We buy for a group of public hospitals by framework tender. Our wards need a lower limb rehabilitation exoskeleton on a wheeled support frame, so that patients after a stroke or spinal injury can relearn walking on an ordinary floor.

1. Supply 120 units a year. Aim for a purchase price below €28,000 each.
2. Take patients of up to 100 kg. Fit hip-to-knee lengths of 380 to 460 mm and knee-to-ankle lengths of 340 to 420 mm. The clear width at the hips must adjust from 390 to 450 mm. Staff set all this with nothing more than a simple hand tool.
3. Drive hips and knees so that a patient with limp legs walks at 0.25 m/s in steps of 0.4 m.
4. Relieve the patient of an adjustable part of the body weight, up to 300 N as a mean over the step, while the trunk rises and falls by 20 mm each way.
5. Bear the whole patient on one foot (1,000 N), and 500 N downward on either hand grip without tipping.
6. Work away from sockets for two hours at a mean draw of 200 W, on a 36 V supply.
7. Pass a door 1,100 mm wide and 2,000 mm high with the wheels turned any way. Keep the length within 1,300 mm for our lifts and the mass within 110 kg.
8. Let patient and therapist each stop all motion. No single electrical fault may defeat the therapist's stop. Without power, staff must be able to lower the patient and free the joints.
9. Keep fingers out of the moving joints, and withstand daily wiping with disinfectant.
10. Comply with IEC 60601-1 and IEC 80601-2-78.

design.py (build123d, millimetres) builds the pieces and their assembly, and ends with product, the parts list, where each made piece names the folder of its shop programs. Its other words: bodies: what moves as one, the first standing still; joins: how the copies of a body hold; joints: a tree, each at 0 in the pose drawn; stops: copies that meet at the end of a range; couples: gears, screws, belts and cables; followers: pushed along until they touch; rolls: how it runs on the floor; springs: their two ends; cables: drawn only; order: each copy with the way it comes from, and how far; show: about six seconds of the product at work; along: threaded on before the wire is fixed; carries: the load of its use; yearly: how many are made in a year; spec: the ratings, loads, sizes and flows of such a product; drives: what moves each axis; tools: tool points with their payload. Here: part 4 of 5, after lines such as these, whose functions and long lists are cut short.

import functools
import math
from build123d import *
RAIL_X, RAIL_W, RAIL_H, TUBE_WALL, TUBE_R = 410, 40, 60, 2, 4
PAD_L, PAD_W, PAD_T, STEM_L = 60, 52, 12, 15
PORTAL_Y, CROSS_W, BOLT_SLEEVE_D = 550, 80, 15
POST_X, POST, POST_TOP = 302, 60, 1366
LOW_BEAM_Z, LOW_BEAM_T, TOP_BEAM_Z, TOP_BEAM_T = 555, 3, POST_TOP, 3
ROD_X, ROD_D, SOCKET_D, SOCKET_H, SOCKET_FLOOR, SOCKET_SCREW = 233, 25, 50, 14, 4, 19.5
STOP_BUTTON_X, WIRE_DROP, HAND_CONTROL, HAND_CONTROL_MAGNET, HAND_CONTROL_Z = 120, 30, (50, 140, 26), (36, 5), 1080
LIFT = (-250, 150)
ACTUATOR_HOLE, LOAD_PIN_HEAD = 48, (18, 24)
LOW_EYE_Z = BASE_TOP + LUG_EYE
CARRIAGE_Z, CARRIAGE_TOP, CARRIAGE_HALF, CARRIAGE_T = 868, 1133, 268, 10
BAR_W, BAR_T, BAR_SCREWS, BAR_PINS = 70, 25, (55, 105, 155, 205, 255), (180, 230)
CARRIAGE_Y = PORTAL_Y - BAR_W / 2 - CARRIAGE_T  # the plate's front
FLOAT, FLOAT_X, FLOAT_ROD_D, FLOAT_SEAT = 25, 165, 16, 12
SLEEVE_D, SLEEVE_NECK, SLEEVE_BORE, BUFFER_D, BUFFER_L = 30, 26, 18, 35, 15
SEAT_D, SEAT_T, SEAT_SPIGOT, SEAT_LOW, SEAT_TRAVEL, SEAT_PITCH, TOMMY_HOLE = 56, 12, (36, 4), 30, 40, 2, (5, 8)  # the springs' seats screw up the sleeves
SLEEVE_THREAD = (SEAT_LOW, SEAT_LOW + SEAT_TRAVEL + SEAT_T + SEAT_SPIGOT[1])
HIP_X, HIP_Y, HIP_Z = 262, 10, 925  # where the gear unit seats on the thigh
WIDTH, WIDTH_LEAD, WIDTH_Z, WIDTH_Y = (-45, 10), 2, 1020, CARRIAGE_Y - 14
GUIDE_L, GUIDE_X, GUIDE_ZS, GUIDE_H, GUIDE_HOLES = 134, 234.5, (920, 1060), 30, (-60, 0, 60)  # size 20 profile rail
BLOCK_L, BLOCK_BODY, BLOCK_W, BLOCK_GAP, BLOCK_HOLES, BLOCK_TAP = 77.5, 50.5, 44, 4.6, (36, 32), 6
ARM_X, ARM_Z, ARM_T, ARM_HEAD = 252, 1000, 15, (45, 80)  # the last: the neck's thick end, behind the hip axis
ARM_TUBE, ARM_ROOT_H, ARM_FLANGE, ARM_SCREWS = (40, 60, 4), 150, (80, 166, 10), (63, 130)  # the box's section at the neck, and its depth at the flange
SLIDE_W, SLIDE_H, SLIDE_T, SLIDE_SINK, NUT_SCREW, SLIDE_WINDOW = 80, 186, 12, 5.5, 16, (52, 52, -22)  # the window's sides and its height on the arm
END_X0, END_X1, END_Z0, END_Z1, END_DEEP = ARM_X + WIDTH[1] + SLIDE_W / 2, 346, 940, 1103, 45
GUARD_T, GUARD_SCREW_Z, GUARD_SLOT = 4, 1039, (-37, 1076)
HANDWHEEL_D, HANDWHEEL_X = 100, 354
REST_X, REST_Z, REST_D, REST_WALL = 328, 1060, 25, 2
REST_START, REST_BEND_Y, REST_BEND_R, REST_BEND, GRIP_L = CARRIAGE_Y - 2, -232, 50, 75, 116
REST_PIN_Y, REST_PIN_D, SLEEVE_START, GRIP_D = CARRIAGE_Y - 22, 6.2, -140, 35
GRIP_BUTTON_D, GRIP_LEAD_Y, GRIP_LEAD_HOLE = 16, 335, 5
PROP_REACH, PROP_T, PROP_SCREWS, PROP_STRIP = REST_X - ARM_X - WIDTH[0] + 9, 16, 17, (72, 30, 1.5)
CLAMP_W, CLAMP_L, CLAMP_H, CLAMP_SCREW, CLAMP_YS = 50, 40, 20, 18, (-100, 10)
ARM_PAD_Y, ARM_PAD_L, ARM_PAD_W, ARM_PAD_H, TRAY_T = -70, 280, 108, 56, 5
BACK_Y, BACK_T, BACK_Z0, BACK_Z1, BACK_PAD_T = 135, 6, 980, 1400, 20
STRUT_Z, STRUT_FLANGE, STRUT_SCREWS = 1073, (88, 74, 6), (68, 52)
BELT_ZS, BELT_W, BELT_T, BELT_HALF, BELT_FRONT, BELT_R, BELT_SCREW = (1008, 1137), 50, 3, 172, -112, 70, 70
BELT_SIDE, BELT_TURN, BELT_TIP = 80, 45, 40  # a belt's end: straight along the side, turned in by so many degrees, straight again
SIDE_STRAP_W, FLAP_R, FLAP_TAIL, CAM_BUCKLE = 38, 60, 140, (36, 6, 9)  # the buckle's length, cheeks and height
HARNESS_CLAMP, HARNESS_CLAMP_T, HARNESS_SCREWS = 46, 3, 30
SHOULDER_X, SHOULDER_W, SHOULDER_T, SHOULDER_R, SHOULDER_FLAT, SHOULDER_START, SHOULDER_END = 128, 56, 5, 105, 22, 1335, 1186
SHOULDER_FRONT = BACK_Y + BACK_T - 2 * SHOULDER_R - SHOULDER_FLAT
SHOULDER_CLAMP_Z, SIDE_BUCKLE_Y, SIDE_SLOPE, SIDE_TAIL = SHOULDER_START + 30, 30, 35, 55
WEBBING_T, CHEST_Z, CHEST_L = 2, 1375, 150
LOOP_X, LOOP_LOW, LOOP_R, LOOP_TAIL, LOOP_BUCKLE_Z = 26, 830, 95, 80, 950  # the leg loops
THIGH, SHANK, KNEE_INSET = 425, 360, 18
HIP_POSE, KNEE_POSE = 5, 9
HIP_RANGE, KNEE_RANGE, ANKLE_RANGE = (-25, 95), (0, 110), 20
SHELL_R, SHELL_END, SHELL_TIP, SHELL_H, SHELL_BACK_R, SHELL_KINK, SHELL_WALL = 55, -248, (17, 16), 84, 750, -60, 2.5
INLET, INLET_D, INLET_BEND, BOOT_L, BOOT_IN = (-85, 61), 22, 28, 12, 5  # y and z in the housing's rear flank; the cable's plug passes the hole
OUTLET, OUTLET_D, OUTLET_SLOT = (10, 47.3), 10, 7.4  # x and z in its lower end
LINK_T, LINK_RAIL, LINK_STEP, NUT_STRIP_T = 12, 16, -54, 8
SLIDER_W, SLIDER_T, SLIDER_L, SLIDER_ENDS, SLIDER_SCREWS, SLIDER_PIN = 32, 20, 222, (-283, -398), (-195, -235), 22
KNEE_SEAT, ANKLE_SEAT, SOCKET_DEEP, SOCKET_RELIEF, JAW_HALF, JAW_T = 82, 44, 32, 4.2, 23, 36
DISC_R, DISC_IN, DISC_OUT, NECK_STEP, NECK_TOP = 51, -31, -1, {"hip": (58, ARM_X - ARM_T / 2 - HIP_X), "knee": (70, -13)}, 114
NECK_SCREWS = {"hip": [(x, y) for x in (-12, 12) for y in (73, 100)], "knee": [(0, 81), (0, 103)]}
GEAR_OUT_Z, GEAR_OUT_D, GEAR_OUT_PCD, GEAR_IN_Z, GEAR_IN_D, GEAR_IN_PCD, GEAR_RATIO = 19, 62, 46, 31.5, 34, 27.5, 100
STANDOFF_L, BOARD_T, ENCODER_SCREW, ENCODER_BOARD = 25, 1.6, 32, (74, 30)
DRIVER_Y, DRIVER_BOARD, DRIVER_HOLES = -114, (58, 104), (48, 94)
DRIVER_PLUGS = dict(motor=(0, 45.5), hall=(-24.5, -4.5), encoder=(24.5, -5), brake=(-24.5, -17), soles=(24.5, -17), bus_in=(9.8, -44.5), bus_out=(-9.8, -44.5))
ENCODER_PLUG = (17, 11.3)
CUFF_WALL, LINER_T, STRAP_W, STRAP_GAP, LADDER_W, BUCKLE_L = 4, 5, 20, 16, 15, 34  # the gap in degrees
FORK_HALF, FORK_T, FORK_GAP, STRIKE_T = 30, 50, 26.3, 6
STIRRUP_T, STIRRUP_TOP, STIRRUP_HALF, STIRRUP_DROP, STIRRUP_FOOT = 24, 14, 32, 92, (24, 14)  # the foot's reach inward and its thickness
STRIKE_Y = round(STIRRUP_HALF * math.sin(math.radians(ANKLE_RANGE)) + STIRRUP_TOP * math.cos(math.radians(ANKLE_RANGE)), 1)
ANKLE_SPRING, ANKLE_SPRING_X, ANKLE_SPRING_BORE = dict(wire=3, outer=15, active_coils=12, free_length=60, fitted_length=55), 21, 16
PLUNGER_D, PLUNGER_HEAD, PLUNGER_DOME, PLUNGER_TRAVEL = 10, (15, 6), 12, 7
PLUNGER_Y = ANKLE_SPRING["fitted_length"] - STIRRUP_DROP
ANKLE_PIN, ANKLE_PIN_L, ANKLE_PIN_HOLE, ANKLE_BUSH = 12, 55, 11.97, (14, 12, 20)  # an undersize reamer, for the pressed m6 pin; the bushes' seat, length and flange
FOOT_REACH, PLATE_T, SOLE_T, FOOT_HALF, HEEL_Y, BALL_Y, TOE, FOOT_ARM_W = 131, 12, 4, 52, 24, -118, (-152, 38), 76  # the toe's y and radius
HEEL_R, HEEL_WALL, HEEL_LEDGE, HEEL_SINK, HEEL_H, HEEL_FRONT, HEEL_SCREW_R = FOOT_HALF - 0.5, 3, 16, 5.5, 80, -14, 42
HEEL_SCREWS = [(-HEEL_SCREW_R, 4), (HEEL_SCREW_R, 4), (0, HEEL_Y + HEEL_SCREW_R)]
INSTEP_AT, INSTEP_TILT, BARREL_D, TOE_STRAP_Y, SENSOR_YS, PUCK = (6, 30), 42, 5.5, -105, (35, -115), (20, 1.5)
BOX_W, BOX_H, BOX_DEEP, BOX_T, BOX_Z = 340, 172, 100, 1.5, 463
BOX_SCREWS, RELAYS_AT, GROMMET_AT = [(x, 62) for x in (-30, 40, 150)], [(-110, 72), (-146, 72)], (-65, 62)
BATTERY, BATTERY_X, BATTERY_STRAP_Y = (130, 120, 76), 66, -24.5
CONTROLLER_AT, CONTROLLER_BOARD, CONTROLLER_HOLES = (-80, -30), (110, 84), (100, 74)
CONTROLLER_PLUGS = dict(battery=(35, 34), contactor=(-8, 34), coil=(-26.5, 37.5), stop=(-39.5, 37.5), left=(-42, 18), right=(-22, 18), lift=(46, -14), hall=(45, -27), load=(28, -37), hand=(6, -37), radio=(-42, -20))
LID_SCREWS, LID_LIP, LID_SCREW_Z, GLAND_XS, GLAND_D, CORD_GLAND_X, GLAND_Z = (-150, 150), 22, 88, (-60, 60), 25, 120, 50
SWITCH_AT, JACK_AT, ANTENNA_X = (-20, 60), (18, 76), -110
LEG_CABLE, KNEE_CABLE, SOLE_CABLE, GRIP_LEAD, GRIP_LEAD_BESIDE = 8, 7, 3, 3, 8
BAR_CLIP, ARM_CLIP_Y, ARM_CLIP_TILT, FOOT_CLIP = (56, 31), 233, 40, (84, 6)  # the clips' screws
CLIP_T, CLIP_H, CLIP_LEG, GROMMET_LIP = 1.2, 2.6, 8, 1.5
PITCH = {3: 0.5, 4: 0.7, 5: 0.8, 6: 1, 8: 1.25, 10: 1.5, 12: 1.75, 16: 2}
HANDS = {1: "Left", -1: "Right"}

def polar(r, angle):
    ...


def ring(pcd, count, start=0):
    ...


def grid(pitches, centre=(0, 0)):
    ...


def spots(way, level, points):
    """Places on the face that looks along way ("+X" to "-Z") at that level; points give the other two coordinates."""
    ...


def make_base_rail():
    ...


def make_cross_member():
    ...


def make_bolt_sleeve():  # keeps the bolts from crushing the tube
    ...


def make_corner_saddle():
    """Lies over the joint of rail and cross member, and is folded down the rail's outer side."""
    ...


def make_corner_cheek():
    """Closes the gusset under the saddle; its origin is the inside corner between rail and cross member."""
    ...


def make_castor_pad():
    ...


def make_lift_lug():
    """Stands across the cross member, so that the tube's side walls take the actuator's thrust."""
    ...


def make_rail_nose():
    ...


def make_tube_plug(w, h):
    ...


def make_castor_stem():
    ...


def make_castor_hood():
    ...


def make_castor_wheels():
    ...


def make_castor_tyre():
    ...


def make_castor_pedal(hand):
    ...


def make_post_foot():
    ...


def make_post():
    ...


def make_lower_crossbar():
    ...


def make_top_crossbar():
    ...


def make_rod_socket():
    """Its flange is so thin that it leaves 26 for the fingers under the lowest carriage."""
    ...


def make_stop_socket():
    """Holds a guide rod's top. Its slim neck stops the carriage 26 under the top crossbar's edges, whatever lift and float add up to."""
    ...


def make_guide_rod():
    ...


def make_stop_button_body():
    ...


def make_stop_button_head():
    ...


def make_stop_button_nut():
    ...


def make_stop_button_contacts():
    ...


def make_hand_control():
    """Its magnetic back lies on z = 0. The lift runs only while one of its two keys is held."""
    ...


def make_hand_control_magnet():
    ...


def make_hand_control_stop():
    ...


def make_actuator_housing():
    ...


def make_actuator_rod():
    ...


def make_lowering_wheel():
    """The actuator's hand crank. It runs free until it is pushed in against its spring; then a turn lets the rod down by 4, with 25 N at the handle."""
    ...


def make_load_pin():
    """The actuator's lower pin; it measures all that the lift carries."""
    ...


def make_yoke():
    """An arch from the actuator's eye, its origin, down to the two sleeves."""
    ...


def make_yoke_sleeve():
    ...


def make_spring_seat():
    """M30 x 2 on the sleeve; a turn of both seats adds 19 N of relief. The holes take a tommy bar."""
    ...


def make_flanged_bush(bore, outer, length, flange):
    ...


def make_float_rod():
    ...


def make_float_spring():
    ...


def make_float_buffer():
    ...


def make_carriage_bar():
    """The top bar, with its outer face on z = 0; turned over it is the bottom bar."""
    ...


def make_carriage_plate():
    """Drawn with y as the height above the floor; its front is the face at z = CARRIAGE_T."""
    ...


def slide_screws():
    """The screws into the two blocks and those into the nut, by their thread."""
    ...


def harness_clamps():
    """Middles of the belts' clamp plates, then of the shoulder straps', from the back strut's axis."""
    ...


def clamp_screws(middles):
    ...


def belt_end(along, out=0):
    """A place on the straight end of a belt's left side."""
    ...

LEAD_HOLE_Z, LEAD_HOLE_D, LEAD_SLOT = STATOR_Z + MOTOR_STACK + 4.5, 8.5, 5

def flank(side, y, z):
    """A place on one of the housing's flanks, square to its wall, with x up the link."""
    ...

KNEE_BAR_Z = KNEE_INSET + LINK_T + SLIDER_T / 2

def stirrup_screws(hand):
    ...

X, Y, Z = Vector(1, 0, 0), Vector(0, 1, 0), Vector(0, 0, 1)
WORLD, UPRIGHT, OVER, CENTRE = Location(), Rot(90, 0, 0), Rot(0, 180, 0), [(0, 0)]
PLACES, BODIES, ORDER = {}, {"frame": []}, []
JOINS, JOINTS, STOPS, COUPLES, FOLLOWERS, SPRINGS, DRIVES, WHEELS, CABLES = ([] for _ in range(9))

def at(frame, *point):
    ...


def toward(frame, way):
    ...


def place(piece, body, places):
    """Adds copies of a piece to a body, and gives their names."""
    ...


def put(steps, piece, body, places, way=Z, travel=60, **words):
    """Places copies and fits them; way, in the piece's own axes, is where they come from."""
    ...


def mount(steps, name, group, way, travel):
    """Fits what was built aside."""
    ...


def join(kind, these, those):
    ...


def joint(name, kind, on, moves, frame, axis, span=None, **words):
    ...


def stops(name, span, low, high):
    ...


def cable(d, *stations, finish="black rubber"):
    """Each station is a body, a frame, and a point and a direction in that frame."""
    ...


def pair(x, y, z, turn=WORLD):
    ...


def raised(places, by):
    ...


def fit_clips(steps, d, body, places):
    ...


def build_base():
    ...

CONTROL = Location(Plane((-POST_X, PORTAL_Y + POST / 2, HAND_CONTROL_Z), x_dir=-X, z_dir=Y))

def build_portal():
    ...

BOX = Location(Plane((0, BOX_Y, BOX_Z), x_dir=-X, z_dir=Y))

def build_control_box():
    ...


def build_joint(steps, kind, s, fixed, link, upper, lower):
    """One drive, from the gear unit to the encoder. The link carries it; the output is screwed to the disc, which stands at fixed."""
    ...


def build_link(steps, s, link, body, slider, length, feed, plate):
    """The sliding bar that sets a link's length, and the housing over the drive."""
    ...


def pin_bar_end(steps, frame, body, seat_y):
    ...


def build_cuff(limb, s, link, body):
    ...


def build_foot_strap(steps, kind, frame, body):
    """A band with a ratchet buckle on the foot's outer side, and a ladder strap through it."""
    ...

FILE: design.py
def build_foot(steps, s, ankle, slider):
    hand, body, group, jaw = HANDS[s], f"{HANDS[s].lower()} foot", [], []
    foot = ankle * Location(Plane((0, -STIRRUP_DROP, -FOOT_REACH), x_dir=s * Z, z_dir=Y))
    on, cup = lambda way, level, points: foot * spots(way, level, points), foot * Pos(0, 0, -HEEL_SINK)
    fork = put(jaw, "Ankle fork", slider, [ankle])
    for bush in ankle * (spots("-Z", FORK_GAP / 2, CENTRE) + spots("+Z", -FORK_GAP / 2, CENTRE)):  # pressed in from the fork's gap
        join("press", put(jaw, "Ankle bush", slider, [bush], path=[toward(bush, (ANKLE_BUSH[1] - 0.5) * Z), toward(ankle, -40 * Y)]), fork)
    mount(steps, f"{body} fork", jaw, toward(ankle, -Y), 60)
    pin_bar_end(steps, ankle, slider, ANKLE_SEAT)
    strike = put(steps, "Strike plate", slider, ankle * spots("-Y", STRIKE_Y + STRIKE_T, CENTRE), X, 70)
    put(steps, "Countersunk screw M6x30, thread lock", slider, ankle * spots("-Y", STRIKE_Y, CENTRE))
    stirrup = put(group, "Stirrup", body, [ankle])
    for end, k in (("heel", s), ("toe", -s)):
        name, head = f"{hand} {end} plunger".lower(), ankle * spots("+Y", PLUNGER_Y, [(k * ANKLE_SPRING_X, 0)])[0]
        plunger = put(group, "Ankle plunger", name, [head], -Z, 130)
        low = head * Pos(0, 0, -ANKLE_SPRING["fitted_length"])
        SPRINGS.append({"copy": put(group, "Ankle spring", body, [low], -Z, 70)[0], "from": [body, at(low)], "to": [name, at(head)]})
        joint(name, "slide", body, name, head, toward(head, Z), (-PLUNGER_TRAVEL, 0))
        FOLLOWERS.append({"joint": name, "between": plunger + strike, "toward": 1})
    plate = put(group, f"{hand} foot plate", body, [foot], -Z)
    put(group, "Countersunk screw M6x25, thread lock", body, on("-Z", -PLATE_T, stirrup_screws(s)))
    sensors = on("+Z", 0, [(0, y) for y in SENSOR_YS])
    sole, films = put(group, "Sole", body, [foot * Pos(0, 0, -PLATE_T - SOLE_T / 2) * Rot(0, 90 - 90 * s, 0)], -s * Z), put(group, "Sole sensor", body, sensors)
    join("glue", sole + films, plate)
    join("glue", put(group, "Sensor puck", body, raised(sensors, 1)), films)
    fit_clips(group, SOLE_CABLE, body, [foot * Pos(s * FOOT_CLIP[0], FOOT_CLIP[1], 0) * Rot(0, 0, 90 - 90 * s)])
    put(group, "Heel cup", body, [cup])
    put(group, "Button screw M4x8, nylon patch", body, cup * spots("+Z", HEEL_WALL, HEEL_SCREWS))
    inside = FOOT_HALF - HEEL_WALL - 0.1
    put(group, "Barrel nut", body, cup * (spots("-X", inside, [INSTEP_AT]) + spots("+X", -inside, [INSTEP_AT])), travel=10)
    build_foot_strap(group, "instep", cup * Pos(0, *INSTEP_AT) * Rot(INSTEP_TILT, 0, 0) * Rot(0, 0, 90 - 90 * s), body)
    build_foot_strap(group, "toe", foot * Pos(0, TOE_STRAP_Y, -PLATE_T / 2) * Rot(0, 0, 90 - 90 * s), body)
    mount(steps, body, group, toward(ankle, -Y), 50)
    join("press", put(steps, "Ankle pin", body, raised([ankle], -FORK_T / 2)), stirrup)
    name, span = f"{hand} ankle".lower(), (-ANKLE_RANGE, ANKLE_RANGE)
    joint(name, "hinge", slider, body, ankle, X, span, holds_by=plunger + strike, after={"lift": LIFT[1]})
    stops(name, span, stirrup + strike, stirrup + strike)
    return foot


def clip_on_arm(s, wall):
    """A clip on the hip arm's wall that looks along wall * X; the cable leaves it forward and down."""
    return Location(Plane((s * ARM_X + wall * ARM_TUBE[0] / 2, ARM_CLIP_Y, ARM_Z), x_dir=Z.rotate(Axis.X, ARM_CLIP_TILT), z_dir=wall * X))


def build_hip_arm(s, body):
    slide, weldment = Pos(s * ARM_X, CARRIAGE_Y - GUIDE_H, ARM_Z) * UPRIGHT, []
    root, prop = slide * Pos(0, 0, SLIDE_T), Pos(s * ARM_X, HIP_Y + sum(ARM_HEAD) / 2, ARM_Z + ARM_TUBE[1] / 2) * Rot(0, 0, 90 - 90 * s)
    put(ORDER, "Slide plate", body, [slide])
    for m, points in slide_screws().items():
        put(ORDER, f"Cap screw M{m}x12, thread lock", body, slide * spots("+Z", SLIDE_T - SLIDE_SINK, points), travel=30)
    ends = put(weldment, "Hip arm flange", body, [root])
    halves = put(weldment, "Hip arm", body, [root * Pos(0, 0, ARM_FLANGE[2]) * Rot(0, 0, turn) for turn in (0, 180)], X)
    ends += put(weldment, "Hip arm neck", body, [Location(Plane((s * ARM_X, HIP_Y, HIP_Z), x_dir=Y, z_dir=X))], -X)
    join("weld", ends + halves[1:], halves[:1])
    join("weld", ends, halves[1:])
    for d, wall in ((LEG_CABLE, -s), (GRIP_LEAD, s)):
        fit_clips(weldment, d, body, [clip_on_arm(s, wall)])
    mount(ORDER, body, weldment, -Y, 60)
    put(ORDER, "Cap screw M8x20, thread lock", body, root * spots("+Z", ARM_FLANGE[2], grid(ARM_SCREWS)), travel=30)
    bar = put(ORDER, "Arm prop", body, [prop])
    put(ORDER, "Cap screw M8x30, thread lock", body, prop * spots("+Z", PROP_T, [(0, k * PROP_SCREWS / 2) for k in HANDS]))
    join("glue", put(ORDER, "Prop strip", body, [prop * Pos(REST_X - ARM_X - sum(WIDTH) / 2, 0, PROP_T)]), bar)


def build_leg(s):
    side, thigh_group, shank_group = HANDS[s].lower(), [], []
    arm, thigh_body, thigh_bar, shank_body, shank_bar = (f"{side} {b}" for b in ("hip arm", "thigh", "thigh bar", "shank", "shank bar"))
    hip = Location(Plane((s * HIP_X, HIP_Y, HIP_Z), x_dir=s * Y, z_dir=s * X))
    thigh = hip * Rot(0, 0, -s * HIP_POSE)
    knee = thigh * Pos(0, -THIGH, -KNEE_INSET)
    shank = knee * Rot(0, 0, s * KNEE_POSE)
    ankle = shank * Pos(0, -SHANK, LINK_T + SLIDER_T / 2)
    build_hip_arm(s, arm)
    build_link(thigh_group, s, thigh, thigh_body, thigh_bar, THIGH - KNEE_SEAT, LEG_CABLE, build_joint(thigh_group, "hip", s, hip, thigh, arm, thigh_body))
    put(thigh_group, f"{HANDS[s]} knee block", thigh_bar, [knee], -Y)
    put(thigh_group, "Cap screw M6x16, thread lock", thigh_bar, knee * spots("-Y", KNEE_SEAT - 5.5, [(0, KNEE_BAR_Z)]))
    pin_bar_end(thigh_group, knee * Pos(0, 0, KNEE_BAR_Z), thigh_bar, KNEE_SEAT)
    mount(ORDER, thigh_body, thigh_group, -Z, 80)
    put(ORDER, "Button screw M8x25, thread lock", arm, hip * spots("-Z", DISC_IN, NECK_SCREWS["hip"]))
    build_link(shank_group, s, shank, shank_body, shank_bar, SHANK - ANKLE_SEAT, KNEE_CABLE, build_joint(shank_group, "knee", s, knee, shank, thigh_bar, shank_body))
    foot = build_foot(shank_group, s, ankle, shank_bar)
    mount(ORDER, shank_body, shank_group, -Y, 150)
    put(ORDER, "Button screw M8x35, thread lock", thigh_bar, knee * spots("-Z", DISC_IN, NECK_SCREWS["knee"]))
    build_cuff("thigh", s, thigh, thigh_body)
    build_cuff("shin", s, shank, shank_body)
    return thigh, shank, foot

def grip_end(s):
    return Pos(s * REST_X, REST_BEND_Y, REST_Z + REST_BEND_R) * Rot(-REST_BEND, 0, 0) * Pos(0, -GRIP_L, -REST_BEND_R) * UPRIGHT


def build_arm_rest(s):
    bend, group = Pos(s * REST_X, REST_BEND_Y, REST_Z), []
    rest = put(group, "Arm tube", "carriage", [bend])
    join("glue", put(group, "Grip sleeve", "carriage", [bend], along=rest[0]), rest)
    join("press", put(group, "Grip lead bush", "carriage", spots("-Z", REST_Z - REST_D / 2, [(s * REST_X, GRIP_LEAD_Y)]), travel=10), rest)
    join("glue", put(group, "Grip cap", "carriage", [grip_end(s)]), rest)
    join("glue", put(group, "Arm collar", "carriage", spots("-Y", CARRIAGE_Y - END_DEEP, [(s * REST_X, REST_Z)]), -Z, 110), rest)
    put(group, "Grip button body", "carriage", raised([grip_end(s)], 5))
    group[-1]["put"] += place("Grip button", "carriage", raised([grip_end(s)], 5))
    tray = Pos(s * REST_X, ARM_PAD_Y, REST_Z + CLAMP_H + 0.5)
    screws = [(s * REST_X + k * CLAMP_SCREW, y) for k in (-1, 1) for y in CLAMP_YS]
    for piece, turn in (("Clamp saddle", UPRIGHT), ("Clamp cap", Rot(-90, 0, 0))):
        join("clamp", put(group, piece, "carriage", [Pos(s * REST_X, y, REST_Z) * turn for y in CLAMP_YS], Y), rest)
    put(group, "Cap screw M5x30", "carriage", spots("-Z", REST_Z - CLAMP_H - 0.5, screws))
    plate = put(group, "Arm tray", "carriage", [tray])
    put(group, "Countersunk screw M5x14, thread lock", "carriage", spots("+Z", tray.position.Z + TRAY_T, screws))
    join("glue", put(group, "Arm pad", "carriage", raised([tray], TRAY_T)), plate)
    mount(ORDER, f"{HANDS[s].lower()} arm rest", group, -Y, 60)
    put(ORDER, "Button screw M6x45, thread lock", "carriage", spots("+X" if s > 0 else "-X", s * (END_X1 + GUARD_T), [(REST_PIN_Y, REST_Z)]))


def build_harness():
    strut, facing, flange_t = [], lambda y: [Pos(0, y, STRUT_Z) * UPRIGHT], STRUT_FLANGE[2]
    rear, bolts = BACK_Y + BACK_T, grid(STRUT_SCREWS, (0, STRUT_Z))
    flanges = put(strut, "Strut flange", "carriage", facing(CARRIAGE_Y))
    beam_ = put(strut, "Back strut", "carriage", facing(CARRIAGE_Y - flange_t))
    join("weld", flanges + put(strut, "Strut flange", "carriage", facing(rear + flange_t)), beam_)
    mount(ORDER, "back strut", strut, -Y, 400)
    put(ORDER, "Cap screw M8x30, thread lock", "carriage", spots("-Y", CARRIAGE_Y - flange_t, bolts))
    plate = put(ORDER, "Back plate", "carriage", facing(rear))
    put(ORDER, "Button screw M8x25, thread lock", "carriage", spots("-Y", BACK_Y, bolts))
    put(ORDER, "Lock nut M8", "carriage", spots("+Y", rear + flange_t, bolts))
    join("glue", put(ORDER, "Back pad", "carriage", facing(BACK_Y)), plate)
    belts = put(ORDER, "Belt", "carriage", [Pos(0, 0, z) for z in BELT_ZS], in_place="threaded")
    buckle = Pos(belt_end(BELT_TIP - CAM_BUCKLE[0] / 2, BELT_T / 2)) * Rot(0, 0, 90 - BELT_TURN) * UPRIGHT
    join("sew", put(ORDER, "Belt buckle", "carriage", [Pos(0, 0, z) * buckle for z in BELT_ZS], travel=20), belts)
    join("sew", put(ORDER, "Belt flap", "carriage", [Pos(0, 0, z) for z in BELT_ZS], in_place="threaded"), belts)
    wings = [put(ORDER, "Belt wing", "carriage", [Pos(0, 0, z) * turn], -X, 20)[0] for z in BELT_ZS for turn in (WORLD, OVER)]
    join("sew", wings, belts)
    loops = put(ORDER, "Leg loop", "carriage", pair(LOOP_X, 0, BELT_ZS[0]), in_place="threaded")
    join("sew", loops, belts[:1])
    loop_buckles = pair(LOOP_X, BELT_FRONT + WEBBING_T / 2, LOOP_BUCKLE_Z, Location(Plane((0, 0, 0), x_dir=-Z, z_dir=-Y)))
    join("sew", put(ORDER, "Cam buckle", "carriage", loop_buckles, travel=20), loops)
    shoulders = put(ORDER, "Shoulder strap", "carriage", pair(SHOULDER_X, rear, SHOULDER_START), travel=100)
    for middles, thick, screw_ in zip(harness_clamps(), (BELT_T, SHOULDER_T), ("Button screw M5x12, thread lock", "Button screw M5x14, thread lock")):
        behind = lambda points, by: spots("+Y", rear + thick + by, [(x, z + STRUT_Z) for x, z in points])
        put(ORDER, "Harness clamp", "carriage", behind(middles, 0))
        put(ORDER, screw_, "carriage", behind(clamp_screws(middles), HARNESS_CLAMP_T))
    for (s, hand), shoulder in zip(HANDS.items(), shoulders):
        side = Pos(s * (BELT_HALF + BELT_T / 2), SIDE_BUCKLE_Y, BELT_ZS[1]) * Rot(-SIDE_SLOPE, 0, 0) * Location(Plane((0, 0, 0), x_dir=Y, z_dir=s * X))
        join("sew", put(ORDER, "Cam buckle", "carriage", [side], travel=20), belts[1:])
        join("sew", put(ORDER, f"{hand} side strap", "carriage", [Pos(0, 0, BELT_ZS[1])], in_place="threaded"), [shoulder])
    front, inner = SHOULDER_FRONT, SHOULDER_X - SHOULDER_W / 2 - 14
    tabs = put(ORDER, "Chest tab", "carriage", pair(SHOULDER_X - 12, front, CHEST_Z, UPRIGHT))
    join("sew", tabs, shoulders)
    low, strap = CHEST_Z + STRAP_W / 2 - CHEST_L, put(ORDER, "Chest strap", "carriage", [Pos(inner, front - WEBBING_T, CHEST_Z + (STRAP_W - CHEST_L) / 2) * UPRIGHT])
    join("sew", strap, tabs[:1])
    join("sew", put(ORDER, "Chest tail", "carriage", [Pos(inner, front - WEBBING_T / 2, low + 20)], in_place="threaded"), strap)
    join("sew", put(ORDER, "Chest buckle", "carriage", [Pos(-inner, front - WEBBING_T, CHEST_Z - 8) * UPRIGHT, Pos(inner, front - 2 * WEBBING_T, low + 18) * UPRIGHT]), tabs[1:] + strap)


def fit_handwheel(axis):
    put(ORDER, "Handwheel", "handwheel", raised([axis], HANDWHEEL_X))
    join("press", put(ORDER, "Spring pin 4x24", "handwheel", axis * spots("+X", 12, [(0, HANDWHEEL_X + 9)]), travel=40), ["Width screw-1"])


def on_driver(plug, z):
    return DRIVER_PLUGS[plug][0], DRIVER_Y + DRIVER_PLUGS[plug][1], z


def on_controller(plug, z, dx=0):
    return CONTROLLER_AT[0] + CONTROLLER_PLUGS[plug][0] + dx, CONTROLLER_AT[1] + CONTROLLER_PLUGS[plug][1], z


def lead(d, body, frame, *stations, **words):
    """A cable that stays on one body."""
    cable(d, *[(body, frame, *station) for station in stations], **words)


def spare_turn(side):
    """A loose turn over a driver board; it pays out through the housing's grommet as the link is set longer."""
    turn = (((-14, -180, 53), -Y), ((8, -202, 52), X), ((30, -180, 56), (0, 1, 0.3)), ((31, -125, 72), Y), ((8, -102, 73), -X), ((-15, -125, 72), -Y), ((-10, -192, 61), (0.15, -1, -0.3)))
    return [((side * x, y, z), (side * Vector(way).X, Vector(way).Y, Vector(way).Z)) for (x, y, z), way in turn]


def wire_leg(s, thigh, shank, foot):
    side, gland = HANDS[s].lower(), GLAND_XS[s < 0]
    upper, lower, arm = f"{side} thigh", f"{side} shank", f"{side} hip arm"
    on = lambda body, frame, *stations: [(body, frame, *station) for station in stations]
    bend = [((x - INLET_BEND, 0, -BOOT_IN - z), (-z, 0, -x)) for x, z in (polar(INLET_BEND, angle) for angle in (45, 90))]
    boot = lambda body, link, beside, *then: on(body, link * flank(s, *INLET), *[((-beside, 0, z), -Z) for z in (BOOT_L, -BOOT_IN)], *then)
    inlet = lambda body, link: boot(body, link, 0, *bend) + on(body, link, (on_driver("bus_in", 58), (0.3 - 0.3 * s, -1, -0.1)))
    on_arm = lambda d, wall: on(arm, clip_on_arm(s, wall), *[((-d / 2 - CLIP_LEG, wall * y, d / 2 + CLIP_T), wall * Y) for y in (-6, 6)])
    # A loop hangs free behind each hip and each knee, long enough for the joint's whole range
    hip_loop = lambda beside: on(arm, WORLD, ((s * (ARM_X - 28), 206 - beside, 850), (0.1 * s, 0, -1)), ((s * (ARM_X + 28), 188 - beside, 750), (s, -0.6, 0)))
    outlet = [((s * OUTLET[0], SHELL_END + y, OUTLET[1]), -Y) for y in (8, -3)]
    inside = [((-72, 12, 42), (1, 1.2, 0.5))] if s > 0 else [((-30, 16, 42), (1, 0.8, 0.2)), ((22, 47, GLAND_Z), (1, 0.15, 0))]
    (aside, above), (sole_aside, sole_above) = ((d / 2 + CLIP_LEG, d / 2 + CLIP_T) for d in (LEG_CABLE, SOLE_CABLE))
    bar_clip = [((s * (BAR_CLIP[0] + aside), PORTAL_Y + BAR_CLIP[1] + y, CARRIAGE_Z + BAR_T + above), -Y) for y in (12, -6)]
    foot_clip = [((s * (FOOT_CLIP[0] - sole_aside), FOOT_CLIP[1] + y, sole_above), -Y) for y in (6, -6)]
    cable(LEG_CABLE, *on("frame", BOX, (on_controller(side, 24), (1, 0, 0.3)), *inside, ((gland, BOX_H / 2 - 6, GLAND_Z), Y), ((gland, BOX_H / 2 + 28, GLAND_Z), Y)),
          *on("carriage", WORLD, ((s * 235, 650, 770), Z), ((s * 130, 660, 935), (-s, -0.3, 0)), *bar_clip, ((s * (BAR_CLIP[0] + aside), CARRIAGE_Y, 920), (0, -1, 0.3))),
          *on(arm, WORLD, ((s * 180, 350, 1005), (0.7 * s, -1, 0.4))), *on_arm(LEG_CABLE, -s), *hip_loop(0), *inlet(upper, thigh))
    cable(KNEE_CABLE, *on(upper, thigh, (on_driver("bus_out", 58), (-0.4, -1, -0.3)), *spare_turn(1), *outlet), (lower, shank, (s * 107, -68, 63), (-0.7 * s, -1, -0.3)), *inlet(lower, shank))
    cable(SOLE_CABLE, *on(lower, shank, (on_driver("soles", 49), (0, -1, 0.4)), *spare_turn(-1), *outlet), (f"{lower} bar", shank, (s * 58, -305, 16), (0, -1, -0.4)),
          *on(f"{side} foot", foot, ((s * 98, 62, 62), (-0.5 * s, 0, -1)), ((s * 78, 42, 12), (-0.2 * s, -1, -0.8)), *foot_clip))
    for y, end in zip(SENSOR_YS, (-12, 12)):  # the sensors' flat tails, stuck to the plate ahead of the heel cup
        lead(0.6, f"{side} foot", foot, foot_clip[1], ((s * 60, HEEL_FRONT - 12, 0.4), -s * X), ((s * 22, HEEL_FRONT - 12, 0.4), -s * X), ((0, y + end, 0.4), (0, -end, 0)))
    # The grip button's lead runs down the arm tube, and is tied to the leg's cable along the hip's loop
    cable(GRIP_LEAD, *on("carriage", grip_end(s), ((0, 0, -28), -Z), ((0, 0, -GRIP_L), -Z)),
          *on("carriage", Pos(s * REST_X, 0, REST_Z), ((0, REST_BEND_Y, 0), Y), ((0, GRIP_LEAD_Y - 12, 2), Y), ((0, GRIP_LEAD_Y, -10), -Z), ((0, GRIP_LEAD_Y, -16), -Z)),
          *on(arm, WORLD, ((s * 322, 305, 975), (-0.5 * s, -1, 0)), ((s * 286, 268, 1002), (-0.8 * s, -1, 0))), *on_arm(GRIP_LEAD, s), (arm, WORLD, (s * (ARM_X + 23), 208, 940), (-0.3 * s, 0, -1)),
          *hip_loop(GRIP_LEAD_BESIDE), *boot(upper, thigh, GRIP_LEAD_BESIDE), *on(upper, thigh, (on_driver("soles", 49), (0.5 - 0.5 * s, -1, -0.6))))
    for body, link in ((upper, thigh), (lower, shank)):
        lead(4, body, link, ((0, -33, LEAD_HOLE_Z - 1.2), -Y), (on_driver("motor", LEAD_HOLE_Z - 1.2), -Y))
        lead(2, body, link, ((0, -32, LEAD_HOLE_Z + 2.1), -Y), ((0, -44, LEAD_HOLE_Z + 2.1), -Y), ((-15, -72, 54), (-0.4, -1, 0)), (on_driver("hall", 48), (0, -1, -0.5)), finish="grey rubber")
        lead(2.5, body, link, ((-10, -26, 67), (-0.3, -1, 0)), ((-18, -95, 58), -Y), (on_driver("brake", 51), (-0.2, -1, -0.5)), finish="red rubber")
        lead(2.5, body, link, ((ENCODER_PLUG[0], -14.5, 79.6), -Y), ((16, -60, 68), (0, -1, -0.5)), (on_driver("encoder", 48), (0.2, -1, -0.3)), finish="grey rubber")


def wire_control_box():
    pack, wall, red = BATTERY_X - BATTERY[0] / 2, -BOX_W / 2, {"finish": "red rubber"}
    terminal = lambda k, x: (RELAYS_AT[k][0] + x, RELAYS_AT[k][1] - 29.6, 44)
    lead(4, "frame", BOX, ((pack, -6, 66), -X), ((wall + 29, SWITCH_AT[0] + 6.4, SWITCH_AT[1]), -X), **red)
    lead(4, "frame", BOX, ((wall + 29, SWITCH_AT[0] - 6.4, SWITCH_AT[1]), X), ((-70, -10, 54), (1, 0.5, -0.3)), (on_controller("battery", 22, -3.6), -Z), **red)
    lead(4, "frame", BOX, ((pack, 4, 50), -X), (on_controller("battery", 22, 3.6), -Z))
    lead(3.5, "frame", BOX, ((wall + 13, *JACK_AT), X), ((-80, 24, 74), X), ((pack, 22, 68), X))
    lead(4, "frame", BOX, (terminal(0, -10), Z), ((sum(x for x, _ in RELAYS_AT) / 2 - 10, 54, 66), -X), (terminal(1, -10), -Z), **red)  # the two contacts in series
    for k, (dx, top) in enumerate(((3.6, 58), (-3.6, 64))):
        lead(4, "frame", BOX, (terminal(k, 10), Z), ((RELAYS_AT[k][0] / 2 - 40, 23, top), (0.4 + k, -1, 0)), (on_controller("contactor", 22, dx), -Z), **red)
        lead(2.5, "frame", BOX, (terminal(k, 0), Z), ((RELAYS_AT[k][0] + 12 * k, 26, 53), (k, -1, 0)), (on_controller("coil", 16, 2 - 4 * k), -Z), finish="grey rubber")
    cable(5, *[("frame", BOX, *p) for p in ((on_controller("hand", 16), Z), ((-34, -36, 84), (0.3, 1, 0)), ((0, 52, 86), (1, 0.3, 0)), ((90, 52, 62), (1, 0, -0.4)), ((CORD_GLAND_X, BOX_H / 2 - 8, GLAND_Z), Y), ((CORD_GLAND_X, BOX_H / 2 + 28, GLAND_Z), Y))],
          *[("frame", WORLD, *p) for p in (((-175, 690, 625), (-1, 0.3, 0)), ((-270, 690, 560), -X), ((-POST_X - 10, 640, 760), Z))], ("frame", CONTROL, (0, -HAND_CONTROL[1] / 2 - 18, HAND_CONTROL[2] / 2), Y))
    lead(1.2, "frame", BOX, ((ANTENNA_X, BOX_H / 2 - 9, GLAND_Z), -Y), ((-134, 40, 44), -Y), (on_controller("radio", 13), (0, -1, -0.5)), finish="grey rubber")
    (gx, gy), low, high = GROMMET_AT, LOW_BEAM_Z - WIRE_DROP, TOP_BEAM_Z - WIRE_DROP
    cable(6, *[("frame", BOX, *p) for p in ((on_controller("lift", 20), (0, 1, 0.5)), ((-32, 30, 32), Y), ((gx + 2.6, gy, 6), -Z), ((gx + 2.6, gy, -4), -Z))],
          *[("frame", WORLD, *p) for p in (((56, 545, 490), (-0.2, -0.4, -1)), ((0, 520, 455), (-1, 0, -0.2)), ((-46, PORTAL_Y, LOW_EYE_Z + 168), -Z))])
    cable(3, *[("frame", BOX, *p) for p in ((on_controller("load", 16), Z), ((-56, -30, 36), Y), ((gx - 0.9, gy - 14, 24), Y), ((gx - 0.9, gy + 3.9, 6), -Z), ((gx - 0.9, gy + 3.9, -4), -Z))],
          *[("frame", WORLD, *p) for p in (((66, PORTAL_Y, 490), -Z), ((66, PORTAL_Y, LOW_EYE_Z + 30), -Z), ((14 + LOAD_PIN_HEAD[1], PORTAL_Y, LOW_EYE_Z), -X))])
    cable(4, *[("frame", BOX, *p) for p in ((on_controller("stop", 16), (0.5, 0.3, 1)), ((-82, 26, 26), (0.5, 1, 0)), ((gx - 3.3, gy, 6), -Z), ((gx - 3.3, gy, -4), -Z))],
          *[("frame", WORLD, *p) for p in (((100, PORTAL_Y, low), X), ((POST_X - 24, PORTAL_Y, low), X), ((POST_X, PORTAL_Y, low + 24), Z), ((POST_X, PORTAL_Y, high - 24), Z), ((POST_X - 24, PORTAL_Y, high), -X),
                                           ((POST_X - 34, PORTAL_Y, high), -X), ((ROD_X, PORTAL_Y - 21, high), -X), ((STOP_BUTTON_X + 16, PORTAL_Y - 7, high + 5), -X))])
    lead(4, "frame", WORLD, ((STOP_BUTTON_X - 16, PORTAL_Y - 7, high + 5), -X), ((16 - STOP_BUTTON_X, PORTAL_Y - 7, high + 5), -X))


build_base()
width_axis = build_portal()
build_control_box()
LEGS = {s: build_leg(s) for s in HANDS}
for s in HANDS:
    build_arm_rest(s)
    wire_leg(s, *LEGS[s])
fit_handwheel(width_axis)
build_harness()
wire_control_box()


def made(material, finish, **words):
    return {"material": material, "finish": finish, **words}


def bought(name, finish=None, **words):
    return {"bought": name, **({"finish": finish} if finish else {}), **words}


def threads(d, points, z0, z1, male=False, pitch=None):
    return [{"male": male, "d": d, "pitch": pitch or PITCH[d], "from": [*p, z0], "to": [*p, z1]} for p in points]


STEEL, ALUMINIUM, SHEET, PLASTIC = "mild steel S235", "aluminium 6061-T6", "aluminium 5052-H32", "ABS"
GREY, WHITE, ANODISED, GOLD = "#8b9092 paint", "#eceeee paint", "black anodised", "#c2b85c anodised"
BLACK_PLASTIC, BLACK_STEEL, BLACK_CLOTH = "#1b1b1d plastic", "blackened steel", "#18181a fabric"
FRONT_CASTOR, REAR_CASTOR = "twin wheel medical castor 100, M12 stem, 100 kg, brake and release pedals", "twin wheel medical castor 100, M12 stem, 100 kg"
ACTUATOR = "electric linear actuator 36 V, 3000 N, 15 mm/s, stroke 400, self-locking, push-to-engage hand crank, end switches and Hall encoder"
STOP_BUTTON = "emergency stop button 22 mm, 40 mm head, twist release, 2 NC"
GUIDE, LEAD_SCREW = f"profile rail and carriage 20, standard, {GUIDE_L} long, 17.8 kN", "lead screw Tr12x2, right and left hand, with two bronze nuts"
CONTROL_UNIT = "hand control with two hold-to-run keys and an emergency stop, 2 NC"
GRIP_BUTTON = "panel push button 16 mm, flush, momentary, 1 NC"
RATCHET, LADDER = "ratchet buckle for a ladder strap of 15", "ladder strap 15 x 2, cut to length"
GEAR = "strain wave reducer, hollow unit 20, 100 to 1, 40 N m, bore 21"
MOTOR = "frameless torque motor 70 x 10, bore 40, 0.75 N m, Hall sensors"
BRAKE = "spring-applied brake 1 N m, 36 V 7 W, 56 x 15, with hand release"
PIECES = {
    "Cross member": made(STEEL, GREY),
    "Bolt sleeve": made(STEEL, GREY),
    "Base rail": made(STEEL, GREY),
    "Corner saddle": made(STEEL, GREY),
    "Corner cheek": made(STEEL, GREY),
    "Castor pad": made(STEEL, GREY),
    "Lift lug": made(STEEL, GREY),
    "Rail nose": made(PLASTIC, "#8b9092 plastic"),
    "Rail plug": bought("tube plug 40 x 60", "#8b9092 plastic", material="HDPE", grams=12),
    "Front castor stem": bought(FRONT_CASTOR, "zinc steel", material=STEEL, grams=75, threads=threads(12, CENTRE, 0, STEM_L, male=True)),
    "Front castor hood": bought(FRONT_CASTOR, "#c9cbca plastic", material="PA6-GF30", grams=150),
    "Front castor wheels": bought(FRONT_CASTOR, "#e6e4de plastic", material="PA6", grams=170),
    "Front castor tyre": bought(FRONT_CASTOR, "#55565a rubber", material="TPU", grams=42),
    "Rear castor stem": bought(REAR_CASTOR, "zinc steel", material=STEEL, grams=75, threads=threads(12, CENTRE, 0, STEM_L, male=True)),
    "Rear castor hood": bought(REAR_CASTOR, "#4a4b4d plastic", material="PA6-GF30", grams=150),
    "Rear castor wheels": bought(REAR_CASTOR, "#4a4b4d plastic", material="PA6", grams=170),
    "Rear castor tyre": bought(REAR_CASTOR, "#55565a rubber", material="TPU", grams=42),
    "Castor brake pedal": bought(FRONT_CASTOR, "#f0503c plastic", material="PA6", grams=12),
    "Castor release pedal": bought(FRONT_CASTOR, "#35c060 plastic", material="PA6", grams=12),
    "Post foot": made(STEEL, WHITE),
    "Post": made(STEEL, WHITE),
    "Lower crossbar": made(SHEET, WHITE),
    "Top crossbar": made(SHEET, WHITE),
    "Post plug": bought("tube plug 60 x 60", "#eceeee plastic", material="HDPE", grams=18),
    "Rod socket": made(ALUMINIUM, GOLD),
    "Stop socket": made(ALUMINIUM, "aluminium"),
    "Guide rod": made("hardened shaft steel", "steel"),
    "Stop button body": bought(STOP_BUTTON, "yellow plastic", material="PA6", grams=14, threads=threads(22, CENTRE, -0.5, -13, male=True, pitch=1.5)),
    "Stop button head": bought(STOP_BUTTON, "red plastic", material="PA6", grams=14),
    "Stop button nut": bought(STOP_BUTTON, BLACK_PLASTIC, material="PA6", grams=4, threads=threads(22, CENTRE, -2, -8, pitch=1.5)),
    "Stop button contacts": bought(STOP_BUTTON, BLACK_PLASTIC, material="PA6", grams=28),
    "Hand control": bought(CONTROL_UNIT, "#d5d7d8 plastic", material="ABS", grams=150),
    "Hand control magnet": bought("ferrite pot magnet 36 x 5, 80 N", "dark grey plastic", material="ferrite", grams=25),
    "Hand control stop": bought(CONTROL_UNIT, "red plastic", material="PA6", grams=10),
    "Actuator housing": bought(ACTUATOR, "#d5d7d8 paint", material=ALUMINIUM, grams=2200),
    "Actuator rod": bought(ACTUATOR, "stainless steel", material="stainless steel 304", grams=600),
    "Lowering wheel": bought(ACTUATOR, "red plastic", material="PA6-GF30", grams=160),
    "Load pin": bought("load measuring pin 10, 5 kN, strain gauges with amplifier, M10 thread", "stainless steel", material="stainless steel 420", grams=60, threads=threads(10, CENTRE, -26, -45, male=True)),
    "Yoke": made(STEEL, WHITE),
    "Yoke sleeve": made(STEEL, WHITE, threads=threads(SLEEVE_D, CENTRE, *SLEEVE_THREAD, male=True, pitch=SEAT_PITCH)),
    "Spring seat": made(ALUMINIUM, ANODISED, threads=threads(SLEEVE_D, CENTRE, 0, SEAT_T + SEAT_SPIGOT[1], pitch=SEAT_PITCH)),
    "Yoke bush": bought("flanged plain bush 16 x 18 x 12, flange 24, steel-backed PTFE", "bronze", material="phosphor bronze", grams=6),
    "Float rod": made("hardened shaft steel", "steel"),
    "Float buffer": made("rubber", "black rubber"),
    "Float spring": made("spring steel", "zinc steel"),
    "Carriage bar": made(ALUMINIUM, WHITE),
    "Carriage plate": made(ALUMINIUM, WHITE),
    "Carriage rib": made(ALUMINIUM, WHITE),
    "Ball bush": bought("self-aligning linear ball bush with steel load plates, 25 x 40 x 58, 3950 N", "steel", material="bearing steel 100Cr6", grams=70),
    "Bush housing": made(ALUMINIUM, GOLD),
    "Bush cover": made(SHEET, GOLD),
    "Width rail": bought(GUIDE, "steel", material="bearing steel 100Cr6", grams=296),
    "Width block": bought(GUIDE, "steel", material="bearing steel 100Cr6", grams=300, threads=threads(5, grid(BLOCK_HOLES), GUIDE_H, GUIDE_H - BLOCK_TAP)),
    "Width screw": bought(LEAD_SCREW, "steel", material="steel C45", grams=530),
    "Width nut": bought(LEAD_SCREW, "bronze", material="phosphor bronze", grams=170, threads=threads(4, ring(2 * NUT_SCREW, 2), GUIDE_H - 14, GUIDE_H - 20)),
    "Width screw bush": bought("flanged plain bush 10 x 12 x 10, flange 18, steel-backed PTFE", "bronze", material="phosphor bronze", grams=3),
    "Spring pin 4x24": bought("slotted spring pin ISO 8752 4 x 24, heavy duty, 11.24 kN", "steel", material="spring steel", grams=1.4),
    "Spring pin 4x16": bought("slotted spring pin ISO 8752 4 x 16, heavy duty, 11.24 kN", "steel", material="spring steel", grams=0.9),
    "Spring pin 4x8": bought("slotted spring pin ISO 8752 4 x 8, heavy duty, 11.24 kN", "steel", material="spring steel", grams=0.5),
    "Handwheel": bought("spoked handwheel 100 with revolving handle, bore 10", BLACK_PLASTIC, material="PA6-GF30", grams=130),
    "Left end block": made(ALUMINIUM, WHITE),
    "Right end block": made(ALUMINIUM, WHITE),
    "Post guard": made(SHEET, WHITE),
    "Slide plate": made(ALUMINIUM, WHITE),
    "Hip arm": made(SHEET, WHITE),
    "Hip arm flange": made(ALUMINIUM, WHITE),
    "Hip arm neck": made(ALUMINIUM, WHITE),
    "Arm prop": made(ALUMINIUM, ANODISED),
    "Prop strip": made("PET", BLACK_PLASTIC),
    "Arm tube": made("alloy steel 42CrMo4", "chrome"),
    "Arm collar": made(ALUMINIUM, "aluminium"),
    "Grip sleeve": bought("foam grip sleeve 25 x 35", "#8f908c foam", material="foam", grams=25),
    "Grip cap": made(PLASTIC, "#f2f2ee plastic", threads=threads(GRIP_BUTTON_D, CENTRE, 5, -15, pitch=1)),
    "Grip button body": bought(GRIP_BUTTON, "stainless steel", material="stainless steel 304", grams=9, threads=threads(GRIP_BUTTON_D, CENTRE, 0, -15, male=True, pitch=1)),
    "Grip button": bought(GRIP_BUTTON, "#f2f2ee plastic", material="PA6", grams=1),
    "Grip lead bush": bought("nylon cable bush 3 for a hole of 5", BLACK_PLASTIC, material="PA6", grams=0.1),
    "Clamp saddle": made(ALUMINIUM, ANODISED),
    "Clamp cap": made(ALUMINIUM, ANODISED),
    "Arm tray": made(ALUMINIUM, ANODISED),
    "Arm pad": made("foam", "#1e1e22 foam"),
    "Back strut": made(STEEL, WHITE),
    "Strut flange": made(STEEL, WHITE),
    "Back plate": made(ALUMINIUM, ANODISED),
    "Back pad": made("foam", BLACK_CLOTH),
    "Belt": made("fabric", BLACK_CLOTH),
    "Belt flap": made("fabric", BLACK_CLOTH),
    "Leg loop": made("fabric", BLACK_CLOTH),
    "Belt wing": made("foam", BLACK_CLOTH),
    "Shoulder strap": made("fabric", BLACK_CLOTH),
    "Left side strap": made("fabric", BLACK_CLOTH),
    "Right side strap": made("fabric", BLACK_CLOTH),
    "Cam buckle": bought("cam buckle for webbing of 38, 1.3 kN", BLACK_PLASTIC, material="acetal (POM)", grams=16),
    "Belt buckle": bought("cam buckle for webbing of 50, 1.8 kN", BLACK_PLASTIC, material="acetal (POM)", grams=22),
    "Harness clamp": made(SHEET, ANODISED),
    "Chest tab": made("fabric", BLACK_CLOTH),
    "Chest strap": made("fabric", BLACK_CLOTH),
    "Chest tail": made("fabric", BLACK_CLOTH),
    "Chest buckle": bought("side release buckle 20, one half", BLACK_PLASTIC, material="acetal (POM)", grams=7),
    "Link plate": made(ALUMINIUM, ANODISED),
    "Gear housing": bought(GEAR, "steel", material="alloy steel 42CrMo4", grams=938),
    "Gear output": bought(GEAR, "steel", material="alloy steel 42CrMo4", grams=276, threads=threads(4, ring(GEAR_OUT_PCD, 8), GEAR_OUT_Z, GEAR_OUT_Z - 6)),
    "Gear input": bought(GEAR, "steel", material="alloy steel 42CrMo4", grams=120, threads=threads(3, ring(GEAR_IN_PCD, 6), -GEAR_IN_Z, 4.5 - GEAR_IN_Z)),
    "Stop block": made("aluminium 7075-T6", "aluminium"),
    "Rotor shaft": made("stainless steel 303", "stainless steel"),
    "Motor rotor": bought(MOTOR, "steel", material=STEEL, grams=72),
    "Motor stator": bought(MOTOR, "steel", material="electrical steel M270-35A", grams=89),
    "Motor windings": bought(MOTOR, "copper", material="copper", grams=103),
    "Motor housing": made(ALUMINIUM, "aluminium"),
    "Motor end plate": made(ALUMINIUM, "aluminium"),
    "Bearing outer ring": bought("BEARING 6801"),
    "Bearing inner ring": bought("BEARING 6801"),
    "Brake body": bought(BRAKE, BLACK_STEEL, material=STEEL, grams=190),
    "Brake disc": bought(BRAKE, "steel", material=STEEL, grams=22),
    "Brake release lever": bought(BRAKE, BLACK_STEEL, material=STEEL, grams=14),
    "Rotor encoder magnet": bought("multipole ring magnet for an encoder, 18 x 10 x 3", "dark grey plastic", material="ferrite", grams=3),
    "Encoder rod": made("brass C360", "brass"),
    "Encoder bush": bought("plastic plain bush 4 x 5.5 x 4", "#d8c060 plastic", material="acetal (POM)", grams=0.1),
    "Output encoder magnet": bought("ring magnet 6 x 2 x 3, magnetised across, neodymium", "nickel", material="neodymium magnet", grams=0.57),
    "Standoff M3x25": bought("hexagon standoff M3 x 25, male and female", "brass", material="brass C360", grams=5, threads=threads(3, CENTRE, 0, -6, male=True) + threads(3, CENTRE, STANDOFF_L, STANDOFF_L - 7)),
    "Encoder board": made("FR4", "green"),
    "Driver board": made("FR4", "green"),
    "Left hip disc": made(ALUMINIUM, ANODISED),
    "Right hip disc": made(ALUMINIUM, ANODISED),
    "Left knee disc": made(ALUMINIUM, ANODISED),
    "Right knee disc": made(ALUMINIUM, ANODISED),
    "Sliding bar": made(ALUMINIUM, ANODISED),
    "Nut strip": made(STEEL, "zinc steel"),
    "Pin bush": made("steel C45", "steel"),
    "Left knee block": made(ALUMINIUM, ANODISED),
    "Right knee block": made(ALUMINIUM, ANODISED),
    "Left housing shell": made(PLASTIC, BLACK_PLASTIC),
    "Right housing shell": made(PLASTIC, BLACK_PLASTIC),
    "Housing face": made(PLASTIC, "#c9ccd0 paint"),
    "Left thigh cuff": made(SHEET, ANODISED),
    "Right thigh cuff": made(SHEET, ANODISED),
    "Thigh cuff bracket": made(ALUMINIUM, ANODISED),
    "Left shin cuff": made(SHEET, ANODISED),
    "Right shin cuff": made(SHEET, ANODISED),
    "Shin cuff bracket": made(ALUMINIUM, ANODISED),
    "Thigh liner": made("foam", BLACK_CLOTH),
    "Thigh pad": made("foam", BLACK_CLOTH),
    "Shin liner": made("foam", BLACK_CLOTH),
    "Calf pad": made("foam", BLACK_CLOTH),
    "Thigh strap": made("fabric", BLACK_CLOTH),
    "Shin strap": made("fabric", BLACK_CLOTH),
    "Thigh buckle": bought(RATCHET, BLACK_PLASTIC, material="PA6", grams=14),
    "Shin buckle": bought(RATCHET, BLACK_PLASTIC, material="PA6", grams=14),
    "Thigh ladder strap": bought(LADDER, BLACK_PLASTIC, material="TPU", grams=9),
    "Shin ladder strap": bought(LADDER, BLACK_PLASTIC, material="TPU", grams=6),
    "Ankle fork": made(ALUMINIUM, ANODISED),
    "Stirrup": made(ALUMINIUM, ANODISED),
    "Ankle spring": made("spring steel", BLACK_STEEL),
    "Ankle plunger": made("steel C45", BLACK_STEEL),
    "Strike plate": made("tool steel O1", BLACK_STEEL),
    "Ankle bush": bought("flanged composite bush 12 x 14 x 12, flange 20", "bronze", material="phosphor bronze", grams=5),
    "Ankle pin": bought("hardened dowel pin ISO 8734 12 m6 x 55", "steel", material="bearing steel 100Cr6", grams=44),
    "Left foot plate": made(ALUMINIUM, ANODISED),
    "Right foot plate": made(ALUMINIUM, ANODISED),
    "Sole": made("rubber", "black rubber"),
    "Heel cup": made(PLASTIC, BLACK_PLASTIC),
    "Instep strap": made("fabric", BLACK_CLOTH),
    "Toe strap": made("fabric", BLACK_CLOTH),
    "Instep ladder strap": bought(f"{LADDER}, with a hole", BLACK_PLASTIC, material="TPU", grams=7),
    "Toe ladder strap": bought(f"{LADDER}, with a hole", BLACK_PLASTIC, material="TPU", grams=5),
    "Foot buckle": bought(RATCHET, BLACK_PLASTIC, material="PA6", grams=14),
    "Barrel nut": bought("binding post M4 x 3, flat head 12", BLACK_STEEL, material=STEEL, grams=1, threads=threads(4, CENTRE, 0.8, -HEEL_WALL)),
    "Sole sensor": bought("film force sensor 26, 450 N", BLACK_PLASTIC, material="PET", grams=1),
    "Sensor puck": made("rubber", "black rubber"),
    "Control box": made(SHEET, WHITE),
    "Box lid": made(SHEET, WHITE),
    "Battery strap": made(SHEET, "aluminium"),
    "Controller board": made("FR4", "green"),
    "Battery": bought("lithium battery pack 36 V 14 Ah, 30 A, with protection board, fuse and thermistor", "#2a55a8 plastic", material="PVC", grams=2400),
    "Contactor": bought("power relay 40 A, 60 V DC, coil 36 V", BLACK_PLASTIC, material="PA6", grams=45),
    "Main switch": bought("rocker switch 30 x 22, 30 A, 60 V DC", BLACK_PLASTIC, material="PA6", grams=16),
    "Charge socket": bought("JACK 5.5x2.1"),
    "Antenna": bought("stub antenna 2.4 GHz with bulkhead socket and lead", BLACK_PLASTIC, material="ABS", grams=9, threads=threads(6, CENTRE, 0, -9, male=True, pitch=0.75)),
    "Cable gland": bought("GLAND M16"),
    "Split gland": bought("split cable gland M25 x 1.5 for a cable of 8", BLACK_PLASTIC, material="PA6", grams=16, threads=threads(GLAND_D, CENTRE, 0, -14, male=True, pitch=1.5)),
    "Gland nut M25": bought("gland nut M25 x 1.5", BLACK_PLASTIC, material="PA6", grams=3, threads=threads(GLAND_D, CENTRE, 0, 6, pitch=1.5)),
    "Box grommet": bought("rubber grommet for a 16 mm hole, 16 x 12, 1.5 mm panel", "black rubber", material="rubber", grams=1, flexible=True),
    "Post grommet": bought("rubber grommet for a 12 mm hole, 12 x 6, 2 mm panel", "black rubber", material="rubber", grams=1, flexible=True),
    "Housing grommet": bought("slit rubber grommet for a 10 mm hole, 10 x 7, flange 12.5, 2.5 mm panel", "black rubber", material="rubber", grams=0.7, flexible=True),
    "Cable boot 8": bought("slit strain relief boot for cables of 8 and 3, for a 22 mm hole, 2.5 mm panel", "black rubber", material="rubber", grams=4, flexible=True),
    "Cable boot 7": bought("slit strain relief boot for a cable of 7, for a 22 mm hole, 2.5 mm panel", "black rubber", material="rubber", grams=4, flexible=True),
    "Cable clip 8": bought("nylon P-clip 8 mm, 10 wide, M4, black", BLACK_PLASTIC, material="PA6", grams=0.75, flexible=True),
    "Cable clip 3": bought("nylon P-clip 3 mm, 10 wide, M4, black", BLACK_PLASTIC, material="PA6", grams=0.45, flexible=True),
    "Lead bush": bought("slit nylon cable bush 7 for a hole of 8.5", BLACK_PLASTIC, material="PA6", grams=0.2),
    "Rivet nut M5": bought("blind rivet nut M5, reduced head, sheet 0.5-3, steel", "zinc steel", material=STEEL, grams=1.6, threads=threads(5, CENTRE, -6.4, -11.9)),
    "Button screw M3x6": bought("ISO7380 M3x6"),
    "Button screw M3x8": bought("ISO7380 M3x8", BLACK_STEEL),
    "Button screw M4x8, nylon patch": bought("ISO7380 M4x8"),
    "Button screw M4x6, nylon patch": bought("ISO7380 M4x6", BLACK_STEEL),
    "Button screw M4x10, nylon patch": bought("ISO7380 M4x10", BLACK_STEEL),
    "Button screw M4x12, thread lock": bought("ISO7380 M4x12"),
    "Button screw M5x8, thread lock": bought("ISO7380 M5x8", "stainless steel"),
    "Button screw M5x12, thread lock": bought("ISO7380 M5x12"),
    "Button screw M5x14, thread lock": bought("ISO7380 M5x14"),
    "Button screw M5x16, thread lock": bought("ISO7380 M5x16", "stainless steel"),
    "Button screw M6x16, thread lock": bought("ISO7380 M6x16", "stainless steel"),
    "Button screw M6x45, thread lock": bought("ISO7380 M6x45", "stainless steel"),
    "Button screw M8x20, thread lock": bought("ISO7380 M8x20", "stainless steel"),
    "Button screw M8x25, thread lock": bought("ISO7380 M8x25"),
    "Button screw M8x35, thread lock": bought("ISO7380 M8x35"),
    "Button screw M8x40": bought("ISO7380 M8x40"),
    "Cap screw M3x10, thread lock": bought("ISO4762 M3x10"),
    "Cap screw M3x12, thread lock": bought("ISO4762 M3x12"),
    "Cap screw M3x20, thread lock": bought("ISO4762 M3x20"),
    "Cap screw M4x12, thread lock": bought("ISO4762 M4x12"),
    "Cap screw M5x12, thread lock": bought("ISO4762 M5x12"),
    "Cap screw M5x20, class 12.9, thread lock": bought("ISO4762 M5x20 12.9"),
    "Cap screw M5x25, thread lock": bought("ISO4762 M5x25"),
    "Cap screw M5x30": bought("ISO4762 M5x30"),
    "Cap screw M6x16, thread lock": bought("ISO4762 M6x16"),
    "Cap screw M6x20, thread lock": bought("ISO4762 M6x20"),
    "Cap screw M6x20": bought("ISO4762 M6x20"),
    "Cap screw M6x40, thread lock": bought("ISO4762 M6x40"),
    "Cap screw M8x10, thread lock": bought("ISO4762 M8x10"),
    "Cap screw M8x20, thread lock": bought("ISO4762 M8x20"),
    "Cap screw M8x30, thread lock": bought("ISO4762 M8x30"),
    "Cap screw M16x25, thread lock": bought("ISO4762 M16x25"),
    "Cap screw M10x35": bought("ISO4762 M10x35"),
    "Cap screw M10x90, thread lock": bought("ISO4762 M10x90", "stainless steel"),
    "Clinch nut M4": bought("CLINCH M4"),
    "Clinch nut M5": bought("CLINCH M5"),
    "Clinch standoff M3x8": bought("STANDOFF M3x8"),
    "Countersunk screw M4x14, thread lock": bought("ISO10642 M4x14"),
    "Countersunk screw M5x14, thread lock": bought("ISO10642 M5x14"),
    "Countersunk screw M6x25, thread lock": bought("ISO10642 M6x25"),
    "Countersunk screw M6x30, thread lock": bought("ISO10642 M6x30"),
    "Dome nut M10": bought("DIN1587 M10", WHITE),
    "Lock nut M4": bought("ISO10511 M4"),
    "Lock nut M8": bought("ISO7040 M8"),
    "Lock nut M10": bought("ISO7040 M10"),
    "Tapping screw 2.9x9.5": bought("TAPPING 2.9x9.5"),
    "Thin nut M6": bought("ISO4035 M6x0.75"),
    "Thin nut M8": bought("ISO4035 M8x1"),
    "Thin nut M16": bought("ISO4035 M16x1.5"),
    "Washer M4": bought("ISO7089 M4"),
    "Washer M10": bought("ISO7089 M10"),
}
for piece, entry in PIECES.items():
    if "bought" not in entry:
        entry["folder"] = piece.lower().replace(" ", "_")

if __name__ == "__main__":
    def copies(name, shape):
        return [place_ * shape for place_ in PLACES[name]]

    assembly = Compound(children=[
        *copies("Cross member", make_cross_member()),  # Cross member
        *copies("Bolt sleeve", make_bolt_sleeve()),  # Bolt sleeve
        *copies("Base rail", make_base_rail()),  # Base rail
        *copies("Corner saddle", make_corner_saddle()),  # Corner saddle
        *copies("Corner cheek", make_corner_cheek()),  # Corner cheek
        *copies("Castor pad", make_castor_pad()),  # Castor pad
        *copies("Lift lug", make_lift_lug()),  # Lift lug
        *copies("Rail nose", make_rail_nose()),  # Rail nose
        *copies("Rail plug", make_tube_plug(RAIL_W, RAIL_H)),  # Rail plug
        *copies("Front castor stem", make_castor_stem()),  # Front castor stem
        *copies("Front castor hood", make_castor_hood()),  # Front castor hood
        *copies("Front castor wheels", make_castor_wheels()),  # Front castor wheels
        *copies("Front castor tyre", make_castor_tyre()),  # Front castor tyre
        *copies("Rear castor stem", make_castor_stem()),  # Rear castor stem
        *copies("Rear castor hood", make_castor_hood()),  # Rear castor hood
        *copies("Rear castor wheels", make_castor_wheels()),  # Rear castor wheels
        *copies("Rear castor tyre", make_castor_tyre()),  # Rear castor tyre
        *copies("Castor brake pedal", make_castor_pedal(1)),  # Castor brake pedal
        *copies("Castor release pedal", make_castor_pedal(-1)),  # Castor release pedal
        *copies("Post foot", make_post_foot()),  # Post foot
        *copies("Post", make_post()),  # Post
        *copies("Lower crossbar", make_lower_crossbar()),  # Lower crossbar

        *copies("Top crossbar", make_top_crossbar()),  # Top crossbar
        *copies("Post plug", make_tube_plug(POST, POST)),  # Post plug
        *copies("Rod socket", make_rod_socket()),  # Rod socket
        *copies("Stop socket", make_stop_socket()),  # Stop socket
        *copies("Guide rod", make_guide_rod()),  # Guide rod
        *copies("Stop button body", make_stop_button_body()),  # Stop button body
        *copies("Stop button head", make_stop_button_head()),  # Stop button head
        *copies("Stop button nut", make_stop_button_nut()),  # Stop button nut
        *copies("Stop button contacts", make_stop_button_contacts()),  # Stop button contacts
        *copies("Hand control", make_hand_control()),  # Hand control
        *copies("Hand control magnet", make_hand_control_magnet()),  # Hand control magnet
        *copies("Hand control stop", make_hand_control_stop()),  # Hand control stop
        *copies("Actuator housing", make_actuator_housing()),  # Actuator housing
        *copies("Actuator rod", make_actuator_rod()),  # Actuator rod
        *copies("Lowering wheel", make_lowering_wheel()),  # Lowering wheel
        *copies("Load pin", make_load_pin()),  # Load pin
        *copies("Yoke", make_yoke()),  # Yoke
        *copies("Yoke sleeve", make_yoke_sleeve()),  # Yoke sleeve
        *copies("Spring seat", make_spring_seat()),  # Spring seat
        *copies("Yoke bush", make_flanged_bush(FLOAT_ROD_D, SLEEVE_BORE, 12, 24)),  # Yoke bush
        *copies("Float rod", make_float_rod()),  # Float rod
        *copies("Float buffer", make_float_buffer()),  # Float buffer
        *copies("Float spring", make_float_spring()),  # Float spring
        *copies("Carriage bar", make_carriage_bar()),  # Carriage bar
        *copies("Carriage plate", make_carriage_plate()),  # Carriage plate
